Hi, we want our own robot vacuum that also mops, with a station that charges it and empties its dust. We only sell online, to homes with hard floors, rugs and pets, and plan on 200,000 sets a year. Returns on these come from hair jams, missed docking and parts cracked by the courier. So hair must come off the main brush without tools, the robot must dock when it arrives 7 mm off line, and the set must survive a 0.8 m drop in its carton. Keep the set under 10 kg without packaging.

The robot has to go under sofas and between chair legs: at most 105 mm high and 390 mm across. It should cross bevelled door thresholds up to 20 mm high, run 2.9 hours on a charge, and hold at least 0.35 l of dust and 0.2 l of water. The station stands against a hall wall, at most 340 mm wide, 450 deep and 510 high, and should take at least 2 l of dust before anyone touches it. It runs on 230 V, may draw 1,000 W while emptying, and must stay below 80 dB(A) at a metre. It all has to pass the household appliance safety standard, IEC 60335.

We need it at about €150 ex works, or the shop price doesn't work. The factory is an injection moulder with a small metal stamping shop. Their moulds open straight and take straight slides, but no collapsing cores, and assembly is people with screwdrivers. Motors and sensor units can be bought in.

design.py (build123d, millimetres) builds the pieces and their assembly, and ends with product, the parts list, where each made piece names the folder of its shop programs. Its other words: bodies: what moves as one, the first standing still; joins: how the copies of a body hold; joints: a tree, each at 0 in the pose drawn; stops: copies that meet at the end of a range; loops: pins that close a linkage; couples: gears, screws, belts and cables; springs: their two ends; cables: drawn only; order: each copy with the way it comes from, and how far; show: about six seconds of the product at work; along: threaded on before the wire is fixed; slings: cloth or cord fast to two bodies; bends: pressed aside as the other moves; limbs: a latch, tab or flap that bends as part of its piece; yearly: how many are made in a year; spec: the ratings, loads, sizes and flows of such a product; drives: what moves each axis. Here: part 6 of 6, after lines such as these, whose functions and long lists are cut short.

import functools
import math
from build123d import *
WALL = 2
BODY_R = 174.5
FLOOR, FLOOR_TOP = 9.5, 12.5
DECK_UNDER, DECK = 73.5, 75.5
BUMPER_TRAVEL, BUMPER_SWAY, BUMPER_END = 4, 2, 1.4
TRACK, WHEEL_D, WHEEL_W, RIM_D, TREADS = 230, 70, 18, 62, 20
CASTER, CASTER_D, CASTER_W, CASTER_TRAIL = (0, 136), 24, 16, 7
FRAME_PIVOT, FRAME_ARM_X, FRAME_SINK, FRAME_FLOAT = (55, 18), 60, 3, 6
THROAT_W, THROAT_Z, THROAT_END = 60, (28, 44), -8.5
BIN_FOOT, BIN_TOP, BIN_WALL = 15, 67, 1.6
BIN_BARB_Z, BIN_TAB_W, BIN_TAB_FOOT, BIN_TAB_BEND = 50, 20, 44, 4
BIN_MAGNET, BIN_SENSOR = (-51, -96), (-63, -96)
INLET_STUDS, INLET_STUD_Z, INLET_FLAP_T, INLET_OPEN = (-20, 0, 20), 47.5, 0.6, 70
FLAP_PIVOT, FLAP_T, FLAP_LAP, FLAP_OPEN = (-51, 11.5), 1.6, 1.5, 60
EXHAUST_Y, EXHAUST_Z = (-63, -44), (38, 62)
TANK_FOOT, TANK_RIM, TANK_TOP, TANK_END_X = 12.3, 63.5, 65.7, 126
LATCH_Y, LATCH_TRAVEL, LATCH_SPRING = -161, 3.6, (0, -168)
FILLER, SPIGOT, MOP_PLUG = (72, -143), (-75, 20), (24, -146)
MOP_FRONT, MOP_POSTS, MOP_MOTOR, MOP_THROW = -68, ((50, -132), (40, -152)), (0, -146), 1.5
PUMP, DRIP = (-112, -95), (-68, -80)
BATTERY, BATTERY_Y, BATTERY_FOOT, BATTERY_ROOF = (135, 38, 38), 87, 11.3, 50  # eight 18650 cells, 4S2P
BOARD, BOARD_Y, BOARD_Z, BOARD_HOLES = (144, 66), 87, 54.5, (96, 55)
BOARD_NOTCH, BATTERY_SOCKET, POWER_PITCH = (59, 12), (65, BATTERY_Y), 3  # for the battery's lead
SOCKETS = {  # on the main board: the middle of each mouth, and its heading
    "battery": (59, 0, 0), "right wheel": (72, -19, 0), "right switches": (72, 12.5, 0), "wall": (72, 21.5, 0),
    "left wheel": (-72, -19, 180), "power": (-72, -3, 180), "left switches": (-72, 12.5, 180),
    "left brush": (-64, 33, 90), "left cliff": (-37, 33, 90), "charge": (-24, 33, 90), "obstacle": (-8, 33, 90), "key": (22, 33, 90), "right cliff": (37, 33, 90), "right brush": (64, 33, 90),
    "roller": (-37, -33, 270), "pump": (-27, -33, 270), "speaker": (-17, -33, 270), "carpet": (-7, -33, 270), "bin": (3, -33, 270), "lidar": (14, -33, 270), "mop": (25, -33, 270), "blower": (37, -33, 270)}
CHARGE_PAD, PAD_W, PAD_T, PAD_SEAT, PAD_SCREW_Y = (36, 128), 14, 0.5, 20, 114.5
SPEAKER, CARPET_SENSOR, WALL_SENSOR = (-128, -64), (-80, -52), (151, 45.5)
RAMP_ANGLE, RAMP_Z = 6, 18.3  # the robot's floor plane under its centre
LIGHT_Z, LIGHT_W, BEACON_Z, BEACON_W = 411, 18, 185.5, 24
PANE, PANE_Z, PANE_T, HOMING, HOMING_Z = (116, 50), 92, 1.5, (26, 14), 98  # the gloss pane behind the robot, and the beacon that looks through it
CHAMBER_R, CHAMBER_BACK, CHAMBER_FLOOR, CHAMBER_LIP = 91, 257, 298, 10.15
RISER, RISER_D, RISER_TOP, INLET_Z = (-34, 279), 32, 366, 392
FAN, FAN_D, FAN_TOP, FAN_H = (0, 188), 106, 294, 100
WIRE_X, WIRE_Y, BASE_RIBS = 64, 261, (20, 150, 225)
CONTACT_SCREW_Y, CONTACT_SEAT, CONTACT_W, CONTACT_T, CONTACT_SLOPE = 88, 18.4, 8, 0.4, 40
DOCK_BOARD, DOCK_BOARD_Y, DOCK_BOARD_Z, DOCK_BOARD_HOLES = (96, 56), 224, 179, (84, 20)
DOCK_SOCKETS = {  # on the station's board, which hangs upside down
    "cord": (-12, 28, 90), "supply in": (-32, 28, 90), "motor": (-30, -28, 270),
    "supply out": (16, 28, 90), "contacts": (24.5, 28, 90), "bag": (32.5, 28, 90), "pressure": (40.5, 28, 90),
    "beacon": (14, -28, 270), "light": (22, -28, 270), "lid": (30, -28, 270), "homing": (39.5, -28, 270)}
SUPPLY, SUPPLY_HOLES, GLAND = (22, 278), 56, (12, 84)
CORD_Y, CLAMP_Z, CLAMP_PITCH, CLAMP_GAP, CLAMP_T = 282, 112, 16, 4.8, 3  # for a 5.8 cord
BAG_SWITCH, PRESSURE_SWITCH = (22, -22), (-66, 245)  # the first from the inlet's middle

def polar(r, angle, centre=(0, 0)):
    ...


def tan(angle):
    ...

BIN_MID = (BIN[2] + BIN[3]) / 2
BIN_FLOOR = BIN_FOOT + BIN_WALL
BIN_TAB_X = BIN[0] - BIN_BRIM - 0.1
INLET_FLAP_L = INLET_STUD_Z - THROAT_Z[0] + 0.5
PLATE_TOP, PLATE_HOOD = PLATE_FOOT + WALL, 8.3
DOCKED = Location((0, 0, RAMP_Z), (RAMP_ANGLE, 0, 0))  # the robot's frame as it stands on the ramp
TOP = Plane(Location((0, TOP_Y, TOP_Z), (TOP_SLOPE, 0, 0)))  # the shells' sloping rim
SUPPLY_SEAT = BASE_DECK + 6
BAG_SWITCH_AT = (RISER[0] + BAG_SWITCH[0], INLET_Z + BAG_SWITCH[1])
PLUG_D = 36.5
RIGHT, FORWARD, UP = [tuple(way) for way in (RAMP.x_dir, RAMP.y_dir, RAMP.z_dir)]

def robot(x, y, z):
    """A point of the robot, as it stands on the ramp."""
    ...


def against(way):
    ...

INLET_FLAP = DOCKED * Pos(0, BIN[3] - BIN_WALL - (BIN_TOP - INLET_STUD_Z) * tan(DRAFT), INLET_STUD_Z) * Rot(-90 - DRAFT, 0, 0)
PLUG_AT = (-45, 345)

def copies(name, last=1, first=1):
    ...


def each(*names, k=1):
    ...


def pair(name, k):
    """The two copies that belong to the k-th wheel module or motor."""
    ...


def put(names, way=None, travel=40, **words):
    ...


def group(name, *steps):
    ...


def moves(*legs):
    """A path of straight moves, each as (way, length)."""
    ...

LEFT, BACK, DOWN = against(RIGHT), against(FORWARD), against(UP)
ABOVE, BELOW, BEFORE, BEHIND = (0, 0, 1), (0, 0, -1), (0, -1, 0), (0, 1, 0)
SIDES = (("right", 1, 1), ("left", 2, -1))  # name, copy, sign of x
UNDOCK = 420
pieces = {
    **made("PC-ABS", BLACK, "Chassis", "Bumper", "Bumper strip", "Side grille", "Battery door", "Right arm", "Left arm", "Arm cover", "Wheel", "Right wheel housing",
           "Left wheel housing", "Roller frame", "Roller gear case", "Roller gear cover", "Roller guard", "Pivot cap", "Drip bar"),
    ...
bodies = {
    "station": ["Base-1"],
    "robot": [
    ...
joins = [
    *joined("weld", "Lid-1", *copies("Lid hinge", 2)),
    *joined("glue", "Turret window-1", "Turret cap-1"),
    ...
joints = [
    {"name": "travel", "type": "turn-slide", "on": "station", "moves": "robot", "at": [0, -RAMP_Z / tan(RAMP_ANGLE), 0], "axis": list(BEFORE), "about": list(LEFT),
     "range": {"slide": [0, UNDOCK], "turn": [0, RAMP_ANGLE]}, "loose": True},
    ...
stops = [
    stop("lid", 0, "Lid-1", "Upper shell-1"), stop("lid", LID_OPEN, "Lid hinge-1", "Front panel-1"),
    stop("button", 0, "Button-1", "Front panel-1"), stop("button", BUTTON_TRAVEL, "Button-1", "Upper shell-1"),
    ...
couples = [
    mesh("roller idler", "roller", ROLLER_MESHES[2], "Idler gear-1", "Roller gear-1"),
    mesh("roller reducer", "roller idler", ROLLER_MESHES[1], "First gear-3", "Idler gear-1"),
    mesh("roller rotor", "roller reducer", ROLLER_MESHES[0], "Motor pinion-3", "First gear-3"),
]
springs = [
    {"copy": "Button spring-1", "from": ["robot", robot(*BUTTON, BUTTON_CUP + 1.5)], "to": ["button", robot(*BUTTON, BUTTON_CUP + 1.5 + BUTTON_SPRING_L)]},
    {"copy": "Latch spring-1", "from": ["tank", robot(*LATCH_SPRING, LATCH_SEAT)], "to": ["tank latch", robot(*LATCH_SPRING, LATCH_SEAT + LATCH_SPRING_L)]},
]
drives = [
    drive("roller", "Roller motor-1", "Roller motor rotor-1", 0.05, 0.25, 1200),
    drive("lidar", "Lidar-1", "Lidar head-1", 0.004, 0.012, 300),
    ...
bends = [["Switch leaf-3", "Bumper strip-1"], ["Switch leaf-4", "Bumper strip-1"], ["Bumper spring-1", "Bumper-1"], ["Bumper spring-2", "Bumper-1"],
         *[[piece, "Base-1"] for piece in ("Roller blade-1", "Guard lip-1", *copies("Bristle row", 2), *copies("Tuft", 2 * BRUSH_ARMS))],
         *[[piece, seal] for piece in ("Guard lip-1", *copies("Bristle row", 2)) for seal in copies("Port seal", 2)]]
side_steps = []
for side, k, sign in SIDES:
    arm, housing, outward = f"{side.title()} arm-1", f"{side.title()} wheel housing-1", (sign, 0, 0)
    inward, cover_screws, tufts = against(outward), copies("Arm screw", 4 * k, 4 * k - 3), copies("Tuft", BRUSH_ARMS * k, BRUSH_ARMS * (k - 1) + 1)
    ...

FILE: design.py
ROBOT_STEPS = [
    put("Chassis-1"),
    put([*copies("Cliff sensor", 6), *each("Wall sensor", "Carpet sensor", "Speaker", "Mop socket", "Pan gasket")], UP, 80), put(["Battery socket-1", "Drip bar-1"], DOWN, 50),
    put(each("Microswitch", "Switch leaf", k=3), UP, 60), put(each("Microswitch", "Switch leaf", k=4), UP, 60),
    put([*copies("Charge pad", 2), *copies("Bumper spring", 2)], UP, 70), put([*copies("Pad screw", 2), *copies("Spring screw", 2), *copies("Cliff screw", 6), *copies("Switch screw", 4, 3)], UP, 60),
    put("Water socket-1", BACK, 16), put("@pump", UP, 70),
    put("@caster", DOWN, 50), put("Caster clip-1", BACK, 8),
    *[put(each("Brush gearmotor", "Brush shaft", k=k), UP, 80) for k in (1, 2)], put(copies("Gearmotor screw", 4), UP, 60),
    put("@roller unit", UP, 90), put(copies("Pivot cap", 2), UP, 60), put(copies("Cap screw", 2), UP, 60),
    put(["@right arm", "@left arm"], UP, 90), put(["@right housing", "@left housing"], UP, 70), put(copies("Housing screw", 6), UP, 60), put(copies("Wheel spring", 2), UP, 15),
    put("Blower duct-1", UP, 70), put(["Blower gasket-1", *copies("Blower mount", 3)], UP, 50), put("@blower", UP, 50),
    *[put(layer, UP, 50) for layer in (copies("Blower spacer", 3), copies("Blower mount", 6, 4), copies("Blower washer", 3), copies("Blower screw", 3))],
    put(["@main board", "Obstacle sensor-1"], UP, 40), put([*copies("Board screw", 4), *copies("Sensor screw", 2)], UP, 40),
    put(copies("Side grille", 2), UP, 60), put("@bin", UP, 70), put("@deck", UP, 50), put([*copies("Shell screw", 8), *copies("Deck screw", 2)], DOWN, 65),
    put("@bumper", FORWARD, 190), put("Bumper strip-1", DOWN, 25), put(copies("Strip screw", 6), DOWN, 20),
    put("@battery", DOWN, 50), put("Battery door-1", DOWN, 15), put(copies("Door screw", 2), DOWN, 15),
    put(["@right brush", "@left brush"], DOWN, 15),
]

order = [
    *side_steps,
    group("pump", put("Pump cradle-1"), put("Pump-1", RIGHT, 50)),
    group("caster", put("Caster fork-1"), put("Caster stem-1", DOWN, 40), put("Caster wheel-1", DOWN, 30), put("Caster axle-1", RIGHT, 35)),
    group("roller", put("Roller core-1"), put("Roller blade-1", in_place="poured"), put(copies("Bristle row", 2), RIGHT, 170), put("Roller plug-1", RIGHT, 15),
          put(each("Roller bearing inner", "Roller bearing outer"), RIGHT, 10), put("Roller end cap-1", RIGHT, 12)),
    group("roller cover", put("Roller gear cover-1"), put(each("Roller bearing inner", "Roller bearing outer", k=2), RIGHT, 10)),
    group("roller drive", put("Roller gear case-1"), put(each("Hub bearing inner", "Hub bearing outer"), LEFT, 20), put(pair("Gear pin", 3), LEFT, 20),
          put(each("Roller motor", "Roller motor rotor"), RIGHT, 20), put(pair("Motor screw", 3), LEFT, 20),
          *[put(gear, LEFT, 30) for gear in ("Motor pinion-3", "First gear-3", "Roller gear-1", "Idler gear-1")], put("@roller cover", LEFT, 10), put(copies("Case screw", 5, 3), LEFT, 12)),
    group("guard", put("Roller guard-1"), put("Guard lip-1", DOWN, 5)),
    group("roller unit", put("Roller frame-1"), put("@roller", DOWN, 45), put("@roller drive", LEFT, 60), put(copies("Case screw", 2), LEFT, 25), put("@guard", DOWN, 20),
          put("Throat sleeve-1", BACK, 8)),
    group("exhaust", put("Exhaust duct-1"), put("Exhaust foam-1", RIGHT, 35)),
    group("blower", put(each("Blower", "Blower impeller")), put("@exhaust", RIGHT, 15)),
    group("lid", put("Lid-1"), put(copies("Lid hinge", 2), DOWN, 20)),
    group("button", put("Button-1"), put("Button tip-1", DOWN, 5)),
    group("turret cap", put("Turret cap-1"), put("Turret disc-1", UP, 5)),
    group("deck", put("Upper shell-1"), put(["Turret window-1", "Bin sensor-1", "Key board-1"], DOWN, 30), put(each("Lidar", "Lidar head"), DOWN, 30),
          put([*copies("Lidar screw", 4), *copies("Key screw", 2)], DOWN, 20), put(["Power switch-1", "Button spring-1"], UP, 30), put("@button", UP, 15), put("@lid", UP, 30),
          put("Front panel-1", UP, 30), put(copies("Panel screw", 5), DOWN, 15), put("@turret cap", UP, 10)),
    group("bumper", put("Bumper-1"), put("Front window-1", BACK, 15), put("Wall window-1", LEFT, 15), put("Bumper cap-1", UP, 10), put("Badge-1", UP, 10)),
    group("battery", put("Battery-1"), put("Battery pad-1", UP, 5)),
    group("bin lid", put("Bin lid-1"), put("Bin gasket-1", DOWN, 30), put(["Bin handle-1", "Bin magnet-1"], UP, 10), put("Handle pin-1", BACK, 12), put("Handle pin-2", FORWARD, 12)),
    group("filter", put("Fine filter-1"), put("Filter seal-1", RIGHT, 12)),
    group("bin", put("Bin-1"), put(copies("Bin flap", 2), DOWN, 10), put(copies("Flap spring", 2), DOWN, 10), put("Flap pin-1", RIGHT, 30), put("Flap pin-2", LEFT, 30),
          put("Inlet flap-1", path=moves((BACK, 8), (UP, 45))), put("Outlet gasket-1", RIGHT, 5), *[put(layer, UP, 55) for layer in ("@filter", "Filter foam-1", "Prefilter-1")],
          put("@bin lid", UP, 30), put("Bin lid pin-1", BACK, 12), put("Bin lid pin-2", FORWARD, 12)),
    group("latch cover", put("Latch cover-1"), put("Mop plug-1", UP, 10)),
    group("mop module", put("Tank-1"), put(each("Mop motor", "Mop shaft"), UP, 65), put(copies("Mop motor screw", 2), DOWN, 12), put("Eccentric-1", DOWN, 10), put("Tank valve-1", FORWARD, 8),
          put("Latch spring-1", UP, 45), put("Tank latch-1", UP, 35), put("Tank top-1", UP, 10), put("@latch cover", UP, 15), put("Filler plug-1", UP, 12),
          put("Mop plate-1", DOWN, 12), put(copies("Plate washer", 4), DOWN, 10), put(copies("Plate screw", 4), DOWN, 15), put("Mop cloth-1", DOWN, 5)),
    group("main board", put("Main board-1"), put("Processor module-1", UP, 10)),
    group("body", *ROBOT_STEPS),
    group("robot", put("@mop module"), put("@body", FORWARD, 120, aside={"Tank latch-1": moves((DOWN, LATCH_TRAVEL))[0]})),
    group("motor housing", put("Motor housing-1"), put("Muffler foam-1", ABOVE, 110), put(["Lower motor ring-1", "Damping sleeve-1"], ABOVE, 110)),
    group("station lid", put("Station lid-1"), put(["Lid seal-1", "Lid magnet-1"], against(TOP.z_dir), 12)),
    group("chamber", put("Bag chamber-1"), put("Bag holder-1", path=moves((BEFORE, 12), (ABOVE, 90))), put("Bag switch-1", BEHIND, 12), put("Elbow-1", BEHIND, 15),
          put("Riser-1", BELOW, 20), put(["Lid sensor-1", "Pressure switch-1", "Upper motor ring-1"], BELOW, 20),
          put(each("Station motor", "Station rotor"), BELOW, 20), put("@motor housing", BELOW, 110), put("Noise housing-1", BELOW, 110), put(copies("Motor housing screw", 4), BELOW, 105),
          put("Station board-1", BELOW, 20), put(copies("Station board screw", 4), BELOW, 15),
          put("Motor filter-1", ABOVE, 150), put("Filter dome-1", ABOVE, 150), put("Dome screw-1", ABOVE, 150), put("Bag-1", ABOVE, 150),
          put("@station lid", ABOVE, 20), put("Lid pin-1", RIGHT, 22), put("Lid pin-2", LEFT, 22)),
    group("duct cover", put("Duct cover-1"), put("Duct gasket-1", ABOVE, 5)),
    group("liner", put("Liner-1"), put(["Beacon-1", "Homing beacon-1"], BEHIND, 15), put("Beacon pane-1", BEFORE, 10)),
    group("front shell", put("Front shell-1"), put("Light pipe-1", BEHIND, 15), put("Status light-1", BEHIND, 15)),
    group("rear shell", put("Rear shell-1"), put("Cord grommet-1", BEHIND, 12), put("Cord clamp-1", BEFORE, 10), put(copies("Clamp screw", 2), BEFORE, 15)),
    group("head", put("@chamber"), put("@front shell", BEFORE, 120), put(copies("Front screw", 4), BEHIND, 20)),
    put("Base-1"),
    put([*copies("Foot", 4), *copies("Dock contact", 2)], BELOW, 45), put(copies("Contact screw", 2), BELOW, 30), put(["@duct cover", *copies("Base plate", 2)], BELOW, 10),
    put([*copies("Duct screw", 6), *copies("Base screw", 6)], BELOW, 12),
    put([*copies("Port seal", 2), "Power supply-1"], ABOVE, 20), put(copies("Supply screw", 2), ABOVE, 30), put("Riser seal-1", ABOVE, 20),
    put("@rear shell", BEHIND, 120), put(copies("Rear screw", 2), BEHIND, 20), put("@head", ABOVE, 420), put([*copies("Rear screw", 4, 3), *copies("Head screw", 2)], BEHIND, 50),
    put("@liner", BEFORE, 170), put(copies("Liner screw", 2), BEHIND, 50), put("Mains plug-1", BEHIND, 30),
    put("@robot", path=moves((ABOVE, 12), (BEFORE, 300))),
]

# ---- Leads
SOCKET_Z, DOCK_SOCKET_Z, BEND = BOARD_Z + 3.5, DOCK_BOARD_Z - 3.5, 3.2  # a bend's radius, in widths of the lead
RED, DARK, YELLOW, BLUE, VIOLET, PALE, BROWN = [f"{colour} rubber" for colour in ("#b3201a", "#141414", "#d8b820", "#2456b0", "#7a3fa0", "#dfe6e6", "#6b4226")]
TWO, THREE, FOUR, FIVE, SIX = [(RED, DARK, YELLOW, BLUE, VIOLET, PALE)[:count] for count in range(2, 7)]
MAINS = (BROWN, BLUE)


def lead(cores, d, *corners, on="robot", to=None, free=0):
    """Cores of diameter d, side by side through rounded corners.
    Where the far end moves with the body named by to, the lead hangs loose after the corner numbered free."""
    place, spread = Pos() if on == "station" else DOCKED, d / 2 / math.sin(math.pi / len(cores)) if len(cores) > 1 else 0
    points = [(place * Pos(*corner)).position for corner in corners]
    ways = [(b - a).normalized() for a, b in zip(points, points[1:])]
    offsets = [Plane(points[0], z_dir=ways[0]).from_local_coords(polar(spread, 360 * k / len(cores))) - points[0] for k in range(len(cores))]
    stations = [(on, points[0], ways[0], offsets)]
    for k, (corner, before, after) in enumerate(zip(points[1:], ways, ways[1:]), 1):
        angle = before.get_angle(after)
        setback, entering = BEND * (d + 2 * spread) * tan(angle / 2), offsets
        offsets = [offset_.rotate(Axis((0, 0, 0), before.cross(after)), angle) for offset_ in offsets]
        if not to or k <= free:
            stations += [(on, corner - before * setback, before, entering), (on, corner + after * setback, after, offsets)]
    stations.append((to or on, points[-1], ways[-1], offsets))
    return [{"d": d, "finish": finish, "through": [[body, list(point + beside[k]), list(way)] for body, point, way, beside in stations]} for k, finish in enumerate(cores)]


def socket_at(name, pin=0):
    """Where a lead enters its plug on the main board; pin: how far along the row."""
    *mouth, heading = SOCKETS[name]
    x, y = polar(-PLUG_DEPTH, heading, mouth)
    return (x, BOARD_Y + y + pin, SOCKET_Z) if heading in (0, 180) else (x + pin, BOARD_Y + y, SOCKET_Z)


def dock_socket_at(name, pin=0):
    *mouth, heading = DOCK_SOCKETS[name]
    x, y = polar(-PLUG_DEPTH, heading, mouth)
    return (pin - x, DOCK_BOARD_Y + y, DOCK_SOCKET_Z)


def sided(sign, *corners):
    return [(sign * x, y, z) for x, y, z in corners]


CLIFF_TOP, PLUG_DEPTH = FLOOR + 12, 2.5
UNDER_RAMP = ((WIRE_X, WIRE_Y, 55), (WIRE_X, WIRE_Y, 11), (WIRE_X, 114, 11), (CHARGE_PAD[0], 85, 11), (CHARGE_PAD[0], 85, CONTACT_SEAT - CONTACT_T))

# Rails
#   230 V, 4.3 A: mains plug, class II, through the cord clamp and the station board's 6.3 A fuse.
#   20 V, 1 A: the station's power supply, through the dock contacts and charge pads to the main board's MAX1873 charger (0.8 A in; 16.8 V, 1 A out).
#   5 V, 1.3 A: TPS5430 on the main board.   3.3 V, 0.2 A: AMS1117 from 5 V.   12 V, 50 mA: L78L12 on the station board, for the relay's coil.
# Robot, all from the main board
#   Wheel motors, 1.5 A peak: one DRV8870 bridge each; encoders to the controller; six-core leads.
#   Roller (3 A peak) and side brushes: one AO3400A low-side switch each, with a shunt that the controller reads and a resettable fuse; two-core leads.
#   Pump: AO3400A. Mop motor: AO3401A high-side switch and a resettable fuse, through the mop's socket and plug.
#   Blower, 1.3 A: its own driver, with speed input and tacho output; four-core lead.
#   Lidar and obstacle sensor: 5 V and a serial line to the processor module; four-core leads.
#   Cliff (three to a chain), wall, carpet and bin sensors, drop and bumper switches, key board: inputs of the controller. Speaker: PAM8302.
#   The key pauses the drives, the drop switches stop them when the robot is lifted, and the power switch cuts their rail.
#   The deck's four leads (lidar, key board, bin sensor, power switch) lie in service loops, and are plugged in with the deck held 120 above its seat.
# Station, all from the station board
#   Vacuum motor, 4.2 A: relay, whose coil the lid's reed switch and the bag switch cut. Pressure switch: input of the controller.
#   Beacon, each beam of the homing beacon, and status light: one MMBT3904 each. All are plugged in from the front, before the liner goes on.
leads = [
    *[lead([finish], 1.6, socket_at("battery", pin), (BATTERY_SOCKET[0], BATTERY_Y + pin, SOCKET_Z), (BATTERY_SOCKET[0], BATTERY_Y + pin, BATTERY_ROOF + WALL))
      for finish, pin in zip((RED, YELLOW, DARK, DARK), [POWER_PITCH * (k - 1.5) for k in range(4)])],
    *[lead([RED], 1.6, socket_at("power", pin), (-78, 84 + pin, 58), (-92, 85 + pin, z - 6), (-122, 100, z - 3), (-149.5, 74, z), (-149.5, -48, z), (-130, -64, z - 14), (x, -64, z - 14), (x, -64, 53))
      for pin, z, x in ((POWER_PITCH / 2, 58, -95.5), (-POWER_PITCH / 2, 54, -88.5))],
    lead([RED], 1.4, socket_at("charge", 1), (-23, 127, 58), (-23, 127, 48), (40, 124, 48), (40, 115, 36), (40, 115, PAD_SEAT + PAD_T)),
    lead([DARK], 1.4, socket_at("charge", -1), (-25, 126, 58), (-40, 126, 43), (-40, 115, 32), (-40, 115, PAD_SEAT + PAD_T)),
    lead(TWO, 1.3, socket_at("roller"), (-37, 50, 58), (-32, 39, 47), (-21, 28, 47), (-21, 28, 65), (-42, 28, 65), to="roller frame", free=3),
    lead(FOUR, 1.1, socket_at("blower"), (37, 27, 58), (99, -30, 58), (99, -40, 65), (99, -59, 65)),
    lead(TWO, 0.9, socket_at("pump"), (-27, 28, 58), (-128, -73, 58), (-128, -95, 44), (-128, -95, 33)),
    lead(THREE, 0.8, socket_at("mop"), (25, 13, 58), (62.5, -22, 58), (62.5, -38, 58), (68, -56, 70), (68, -146, 70), (30, -146, 70)),
    lead(TWO, 0.9, (*MOP_PLUG, TANK_TOP - 5), (*MOP_PLUG, 48), (*MOP_MOTOR, 48), (*MOP_MOTOR, 38.3), on="tank"),
    lead(FOUR, 0.8, socket_at("lidar"), (14, 46, 58), (22, 38, 53), (88, 38, 53), (88, 20, 53), (32, 20, 53), (22, 20, 58), (12, 20, 58)),
    lead(FOUR, 0.8, socket_at("obstacle"), (-8, 132, 58), (-8, 142, 55), (-8, 150, 55)),
    lead(THREE, 0.8, socket_at("key"), (22, 130, 58), (12, 130, 67), (-45, 130, 67), (-45, 116, 68), (58, 116, 68), (58, 108, 68)),
    lead(THREE, 0.8, socket_at("wall"), (115, 108.5, 58), (149.5, 74, 52), (152, 45.5, 52), (152, 45.5, 35.5)),
    lead(THREE, 0.8, socket_at("carpet"), (-7, 36, 58), (-15, 25, 58), (-65, -25, 58), (-65, -52, 31), (*CARPET_SENSOR, 31), (*CARPET_SENSOR, FLOOR + 12)),
    lead(THREE, 0.7, socket_at("bin"), (3, 42, 58), (17, 34, 49), (17, -12, 52), (BIN_SENSOR[0], -12, 63), (*BIN_SENSOR, 63), (*BIN_SENSOR, DECK_UNDER - 4)),
    lead(TWO, 0.8, socket_at("speaker"), (-17, 49, 58), (-17, 38, 51), (-110, -55, 51), (-128, -57, 36), (-128, -57, FLOOR_TOP + 6)),
    lead([PALE], 3, (-75, -110, 20), (-75, -99.5, 22), (-86, -99.5, 24.5)),
    lead([PALE], 3, (-86, -90.5, 24.5), (-75, -90.5, 24.5), (-74, -101, 48), (-68, -75, 48), (*DRIP, FLOOR_TOP + 7)),
    lead([DARK], 5.8, dock_socket_at("cord"), (GLAND[0], CORD_Y, DOCK_SOCKET_Z), (GLAND[0], CORD_Y, GLAND[1]), (GLAND[0], 342, GLAND[1]), (GLAND[0], 342, 3),
         (-30, 385, 3), (-125, 385, 3), (-125, PLUG_AT[1], PLUG_D / 2), (PLUG_AT[0] - 30, PLUG_AT[1], PLUG_D / 2), on="station"),
    lead(MAINS, 2.4, dock_socket_at("motor"), (33, 169, DOCK_SOCKET_Z), (31, 171, FAN_TOP - FAN_H + 12), on="station"),
    lead(MAINS, 2, dock_socket_at("supply in"), (32, SUPPLY[1], DOCK_SOCKET_Z), (36, SUPPLY[1], SUPPLY_SEAT + 23), on="station"),
    lead(TWO, 1.3, dock_socket_at("supply out"), (-16, 262, DOCK_SOCKET_Z), (-16, 262, 150), (-6, 286, 130), (-6, 286, 92), (6, SUPPLY[1], 78), (6, SUPPLY[1], SUPPLY_SEAT + 23), on="station"),
    # Plus, on the plug's pin 1, goes to the right contact, under the robot's plus pad.
    lead([RED], 1.5, dock_socket_at("contacts", -1), (-25.5, 258.7, DOCK_SOCKET_Z), (-25.5, 258.7, 75), (50, 260.5, 75), *sided(1, *UNDER_RAMP), on="station"),
    lead([DARK], 1.5, dock_socket_at("contacts", 1), (-23.5, 260.5, DOCK_SOCKET_Z), (-23.5, 260.5, 90), *sided(-1, *UNDER_RAMP), on="station"),
    lead(TWO, 1, dock_socket_at("beacon"), (-14, 172, DOCK_SOCKET_Z), (-66, 166, 181), (-66, 146, 181), (0, 136, 181), (0, 122, BEACON_Z), (0, 114.4, BEACON_Z), on="station"),
    lead(THREE, 0.8, dock_socket_at("homing"), (-39.5, 186, DOCK_SOCKET_Z), (-39.5, 190, 162), (-8, 272, 152), (-8, 272, HOMING_Z), (-8, 263.8, HOMING_Z), on="station"),
    lead(TWO, 0.8, dock_socket_at("bag"), (-32.5, 258, DOCK_SOCKET_Z), (-12, 260, 183), (-12, 275, 186), (-12, 275, BAG_SWITCH_AT[1]), (-12, 265.2, BAG_SWITCH_AT[1]), on="station"),
    lead(TWO, 0.8, dock_socket_at("pressure"), (-40.5, 259, DOCK_SOCKET_Z), (PRESSURE_SWITCH[0], 259, DOCK_SOCKET_Z), (*PRESSURE_SWITCH, 195), (*PRESSURE_SWITCH, CHAMBER_FLOOR - 8), on="station"),
    lead(TWO, 0.8, dock_socket_at("light"), (-22, 150, DOCK_SOCKET_Z), (-27, 129, 179), (-27, 113, 192), (-35, 113, 200), (-35, 113, 352), (0, 107, 387), (0, 107, LIGHT_Z - 7.5), on="station"),
    lead(TWO, 0.9, dock_socket_at("lid"), (-30, 189, DOCK_SOCKET_Z), (-20, 186, 184), (45, 186, 184), (76, 150, 184), (79, 150, 300), (79, 150, 412), on="station"),
]
for side, k, sign in SIDES:
    leads += [
        lead(SIX, 1, socket_at(f"{side} wheel"), *sided(sign, (84, 68, 58), (89, 82, 44), (73, 82, 28), (73, 60, 28), (85, 60, 40), (90, 60, 40)), to=f"{side} arm", free=3),
        lead(TWO, 0.9, socket_at(f"{side} brush"), *sided(sign, (64, 127, 58), (74, 127, 58), (83, 118, 58), (83, 118, 49))),
        lead(TWO, 0.8, socket_at(f"{side} switches", -1), *sided(sign, (96, 98.5, 58), (104.5, 92, 64), (104.5, 33, 64), (116, 33, 64), (116, 39.5, 64))),
        lead(TWO, 0.8, socket_at(f"{side} switches", 1), *sided(sign, (100, 100.5, 58), (123, 100.5, 44), (149, 75, 44), (149, 30, 44), (151, 4, 44), (151, 4, 21), (156.4, 10.5, 21))),
        lead(FIVE, 0.8, socket_at(f"{side} cliff"), *sided(sign, (37, 147, 58), (37, 147, CLIFF_TOP))),
        lead(FOUR, 0.8, *sided(sign, (45, 145, CLIFF_TOP), (45, 145, 31), (82, 145, 31), (121, 106, 31), (121, 96, 31), (121, 96, CLIFF_TOP))),
        lead(THREE, 0.8, *sided(sign, (127, 90, CLIFF_TOP), (127, 90, 31), (134, 90, 38), (149, 75, 38), (149, -18, 38), (154, -36, 32), (154, -36, CLIFF_TOP))),
    ]
cables = [core for cores in leads for core in cores]

limbs = [
    {"name": "bin latch", "of": "Bin lid-1", "box": [[BIN_TAB_X - 5, BIN_MID - BIN_TAB_W, BIN_TAB_FOOT - 1], [BIN_TAB_X + 0.05, BIN_MID + BIN_TAB_W, BIN_TOP - 1]],
     "at": robot(BIN_TAB_X - 0.7, BIN_MID, BIN_TOP - 1), "axis": FORWARD, "range": [0, BIN_TAB_BEND]},
    {"name": "inlet flap", "of": "Inlet flap-1", "box": [[-THROAT_W, 3, -1], [THROAT_W, INLET_FLAP_L + 1, 1]],
     "at": tuple((INLET_FLAP * Pos(0, 3, -INLET_FLAP_T)).position), "axis": LEFT, "range": [0, INLET_OPEN]},
]


def sides(name, value):
    return {f"{side} {name}": value for side, _, _ in SIDES}


def rolling(back, pitch, drop, float_, seconds, more=()):
    turn = round(-math.degrees(back / (WHEEL_D / 2)))
    move = {"travel.slide": back, "travel.turn": pitch, "roller frame": float_, "caster wheel": turn * WHEEL_D / CASTER_D, **sides("wheel", turn), **sides("arm", drop), **dict(more)}
    return {"move": move, "seconds": seconds, "steady": True}


def cleaning(turns):
    return {"lidar": 3 * turns, "roller": -6 * turns, "blower": 8 * turns, "mop drive": 4 * turns, **sides("brush", 2 * turns)}


def flaps(share):
    return {"inlet flap": share * INLET_OPEN, **sides("flap", share * FLAP_OPEN)}


show = [
    {"move": {"station blower": 1440, **flaps(1)}, "seconds": 0.6},
    {"move": {"station blower": 2160, **flaps(0)}, "seconds": 0.3},
    rolling(15, 0, 0, 2, 0.15), rolling(30, 0.4, 1.4, FRAME_FLOAT, 0.1), rolling(70, 1.2, 3.6, 4, 0.2), rolling(100, 2, 11.6, -FRAME_SINK, 0.2),
    rolling(150, 2.25, 11, -FRAME_SINK, 0.3), rolling(185, 2.95, 8.9, -FRAME_SINK, 0.2), rolling(230, 5.7, 0.9, 0, 0.3),
    rolling(250, RAMP_ANGLE, 0, 0, 0.15, {"inlet flap": INLET_OPEN}),
    rolling(UNDOCK, RAMP_ANGLE, 0, 0, 1.4, {"caster": 180, **cleaning(360)}),
    rolling(290, RAMP_ANGLE, 0, 0, 1.3, {"caster": 360, **cleaning(720)}),
    {"move": {"bumper": BUMPER_TRAVEL, "inlet flap": 0, "lid": 80, "station lid": 80}, "seconds": 1.1},
]

product = {
    "name": "Robot vacuum and mop with auto-empty station",
    "yearly": 200000,
    "pieces": pieces, "bodies": bodies, "joins": joins, "joints": joints, "stops": stops, "couples": couples, "springs": springs, "bends": bends, "drives": drives,
    "loops": [{"type": "slot", "between": ["mop plate", "mop drive"], "at": robot(MOP_MOTOR[0] + MOP_THROW, MOP_MOTOR[1], PLATE_TOP + 1.5), "axis": UP, "along": RIGHT}],
    "slings": [["Throat sleeve-1", "robot", "roller frame"]],  # a rubber sleeve that flexes as the frame floats
    "limbs": limbs, "cables": cables, "order": order, "show": show,
    "spec": {"grams": 9000, "volts": 230, "watts": 975, "run_hours": 2.9, "flows": [
        {"of": "air", "in": robot(0, THROAT_END - 5, sum(THROAT_Z) / 2), "out": robot(BODY_R - 15, sum(EXHAUST_Y) / 2, sum(EXHAUST_Z) / 2),
         "open": {"inlet flap": INLET_OPEN}, "bore": 8},
        {"of": "air", "in": robot(0, BIN_MID, BIN_FLOOR + 15), "out": [RISER[0], CHAMBER_BACK - 20, INLET_Z], "open": sides("flap", FLAP_OPEN), "bore": 12}]},
}
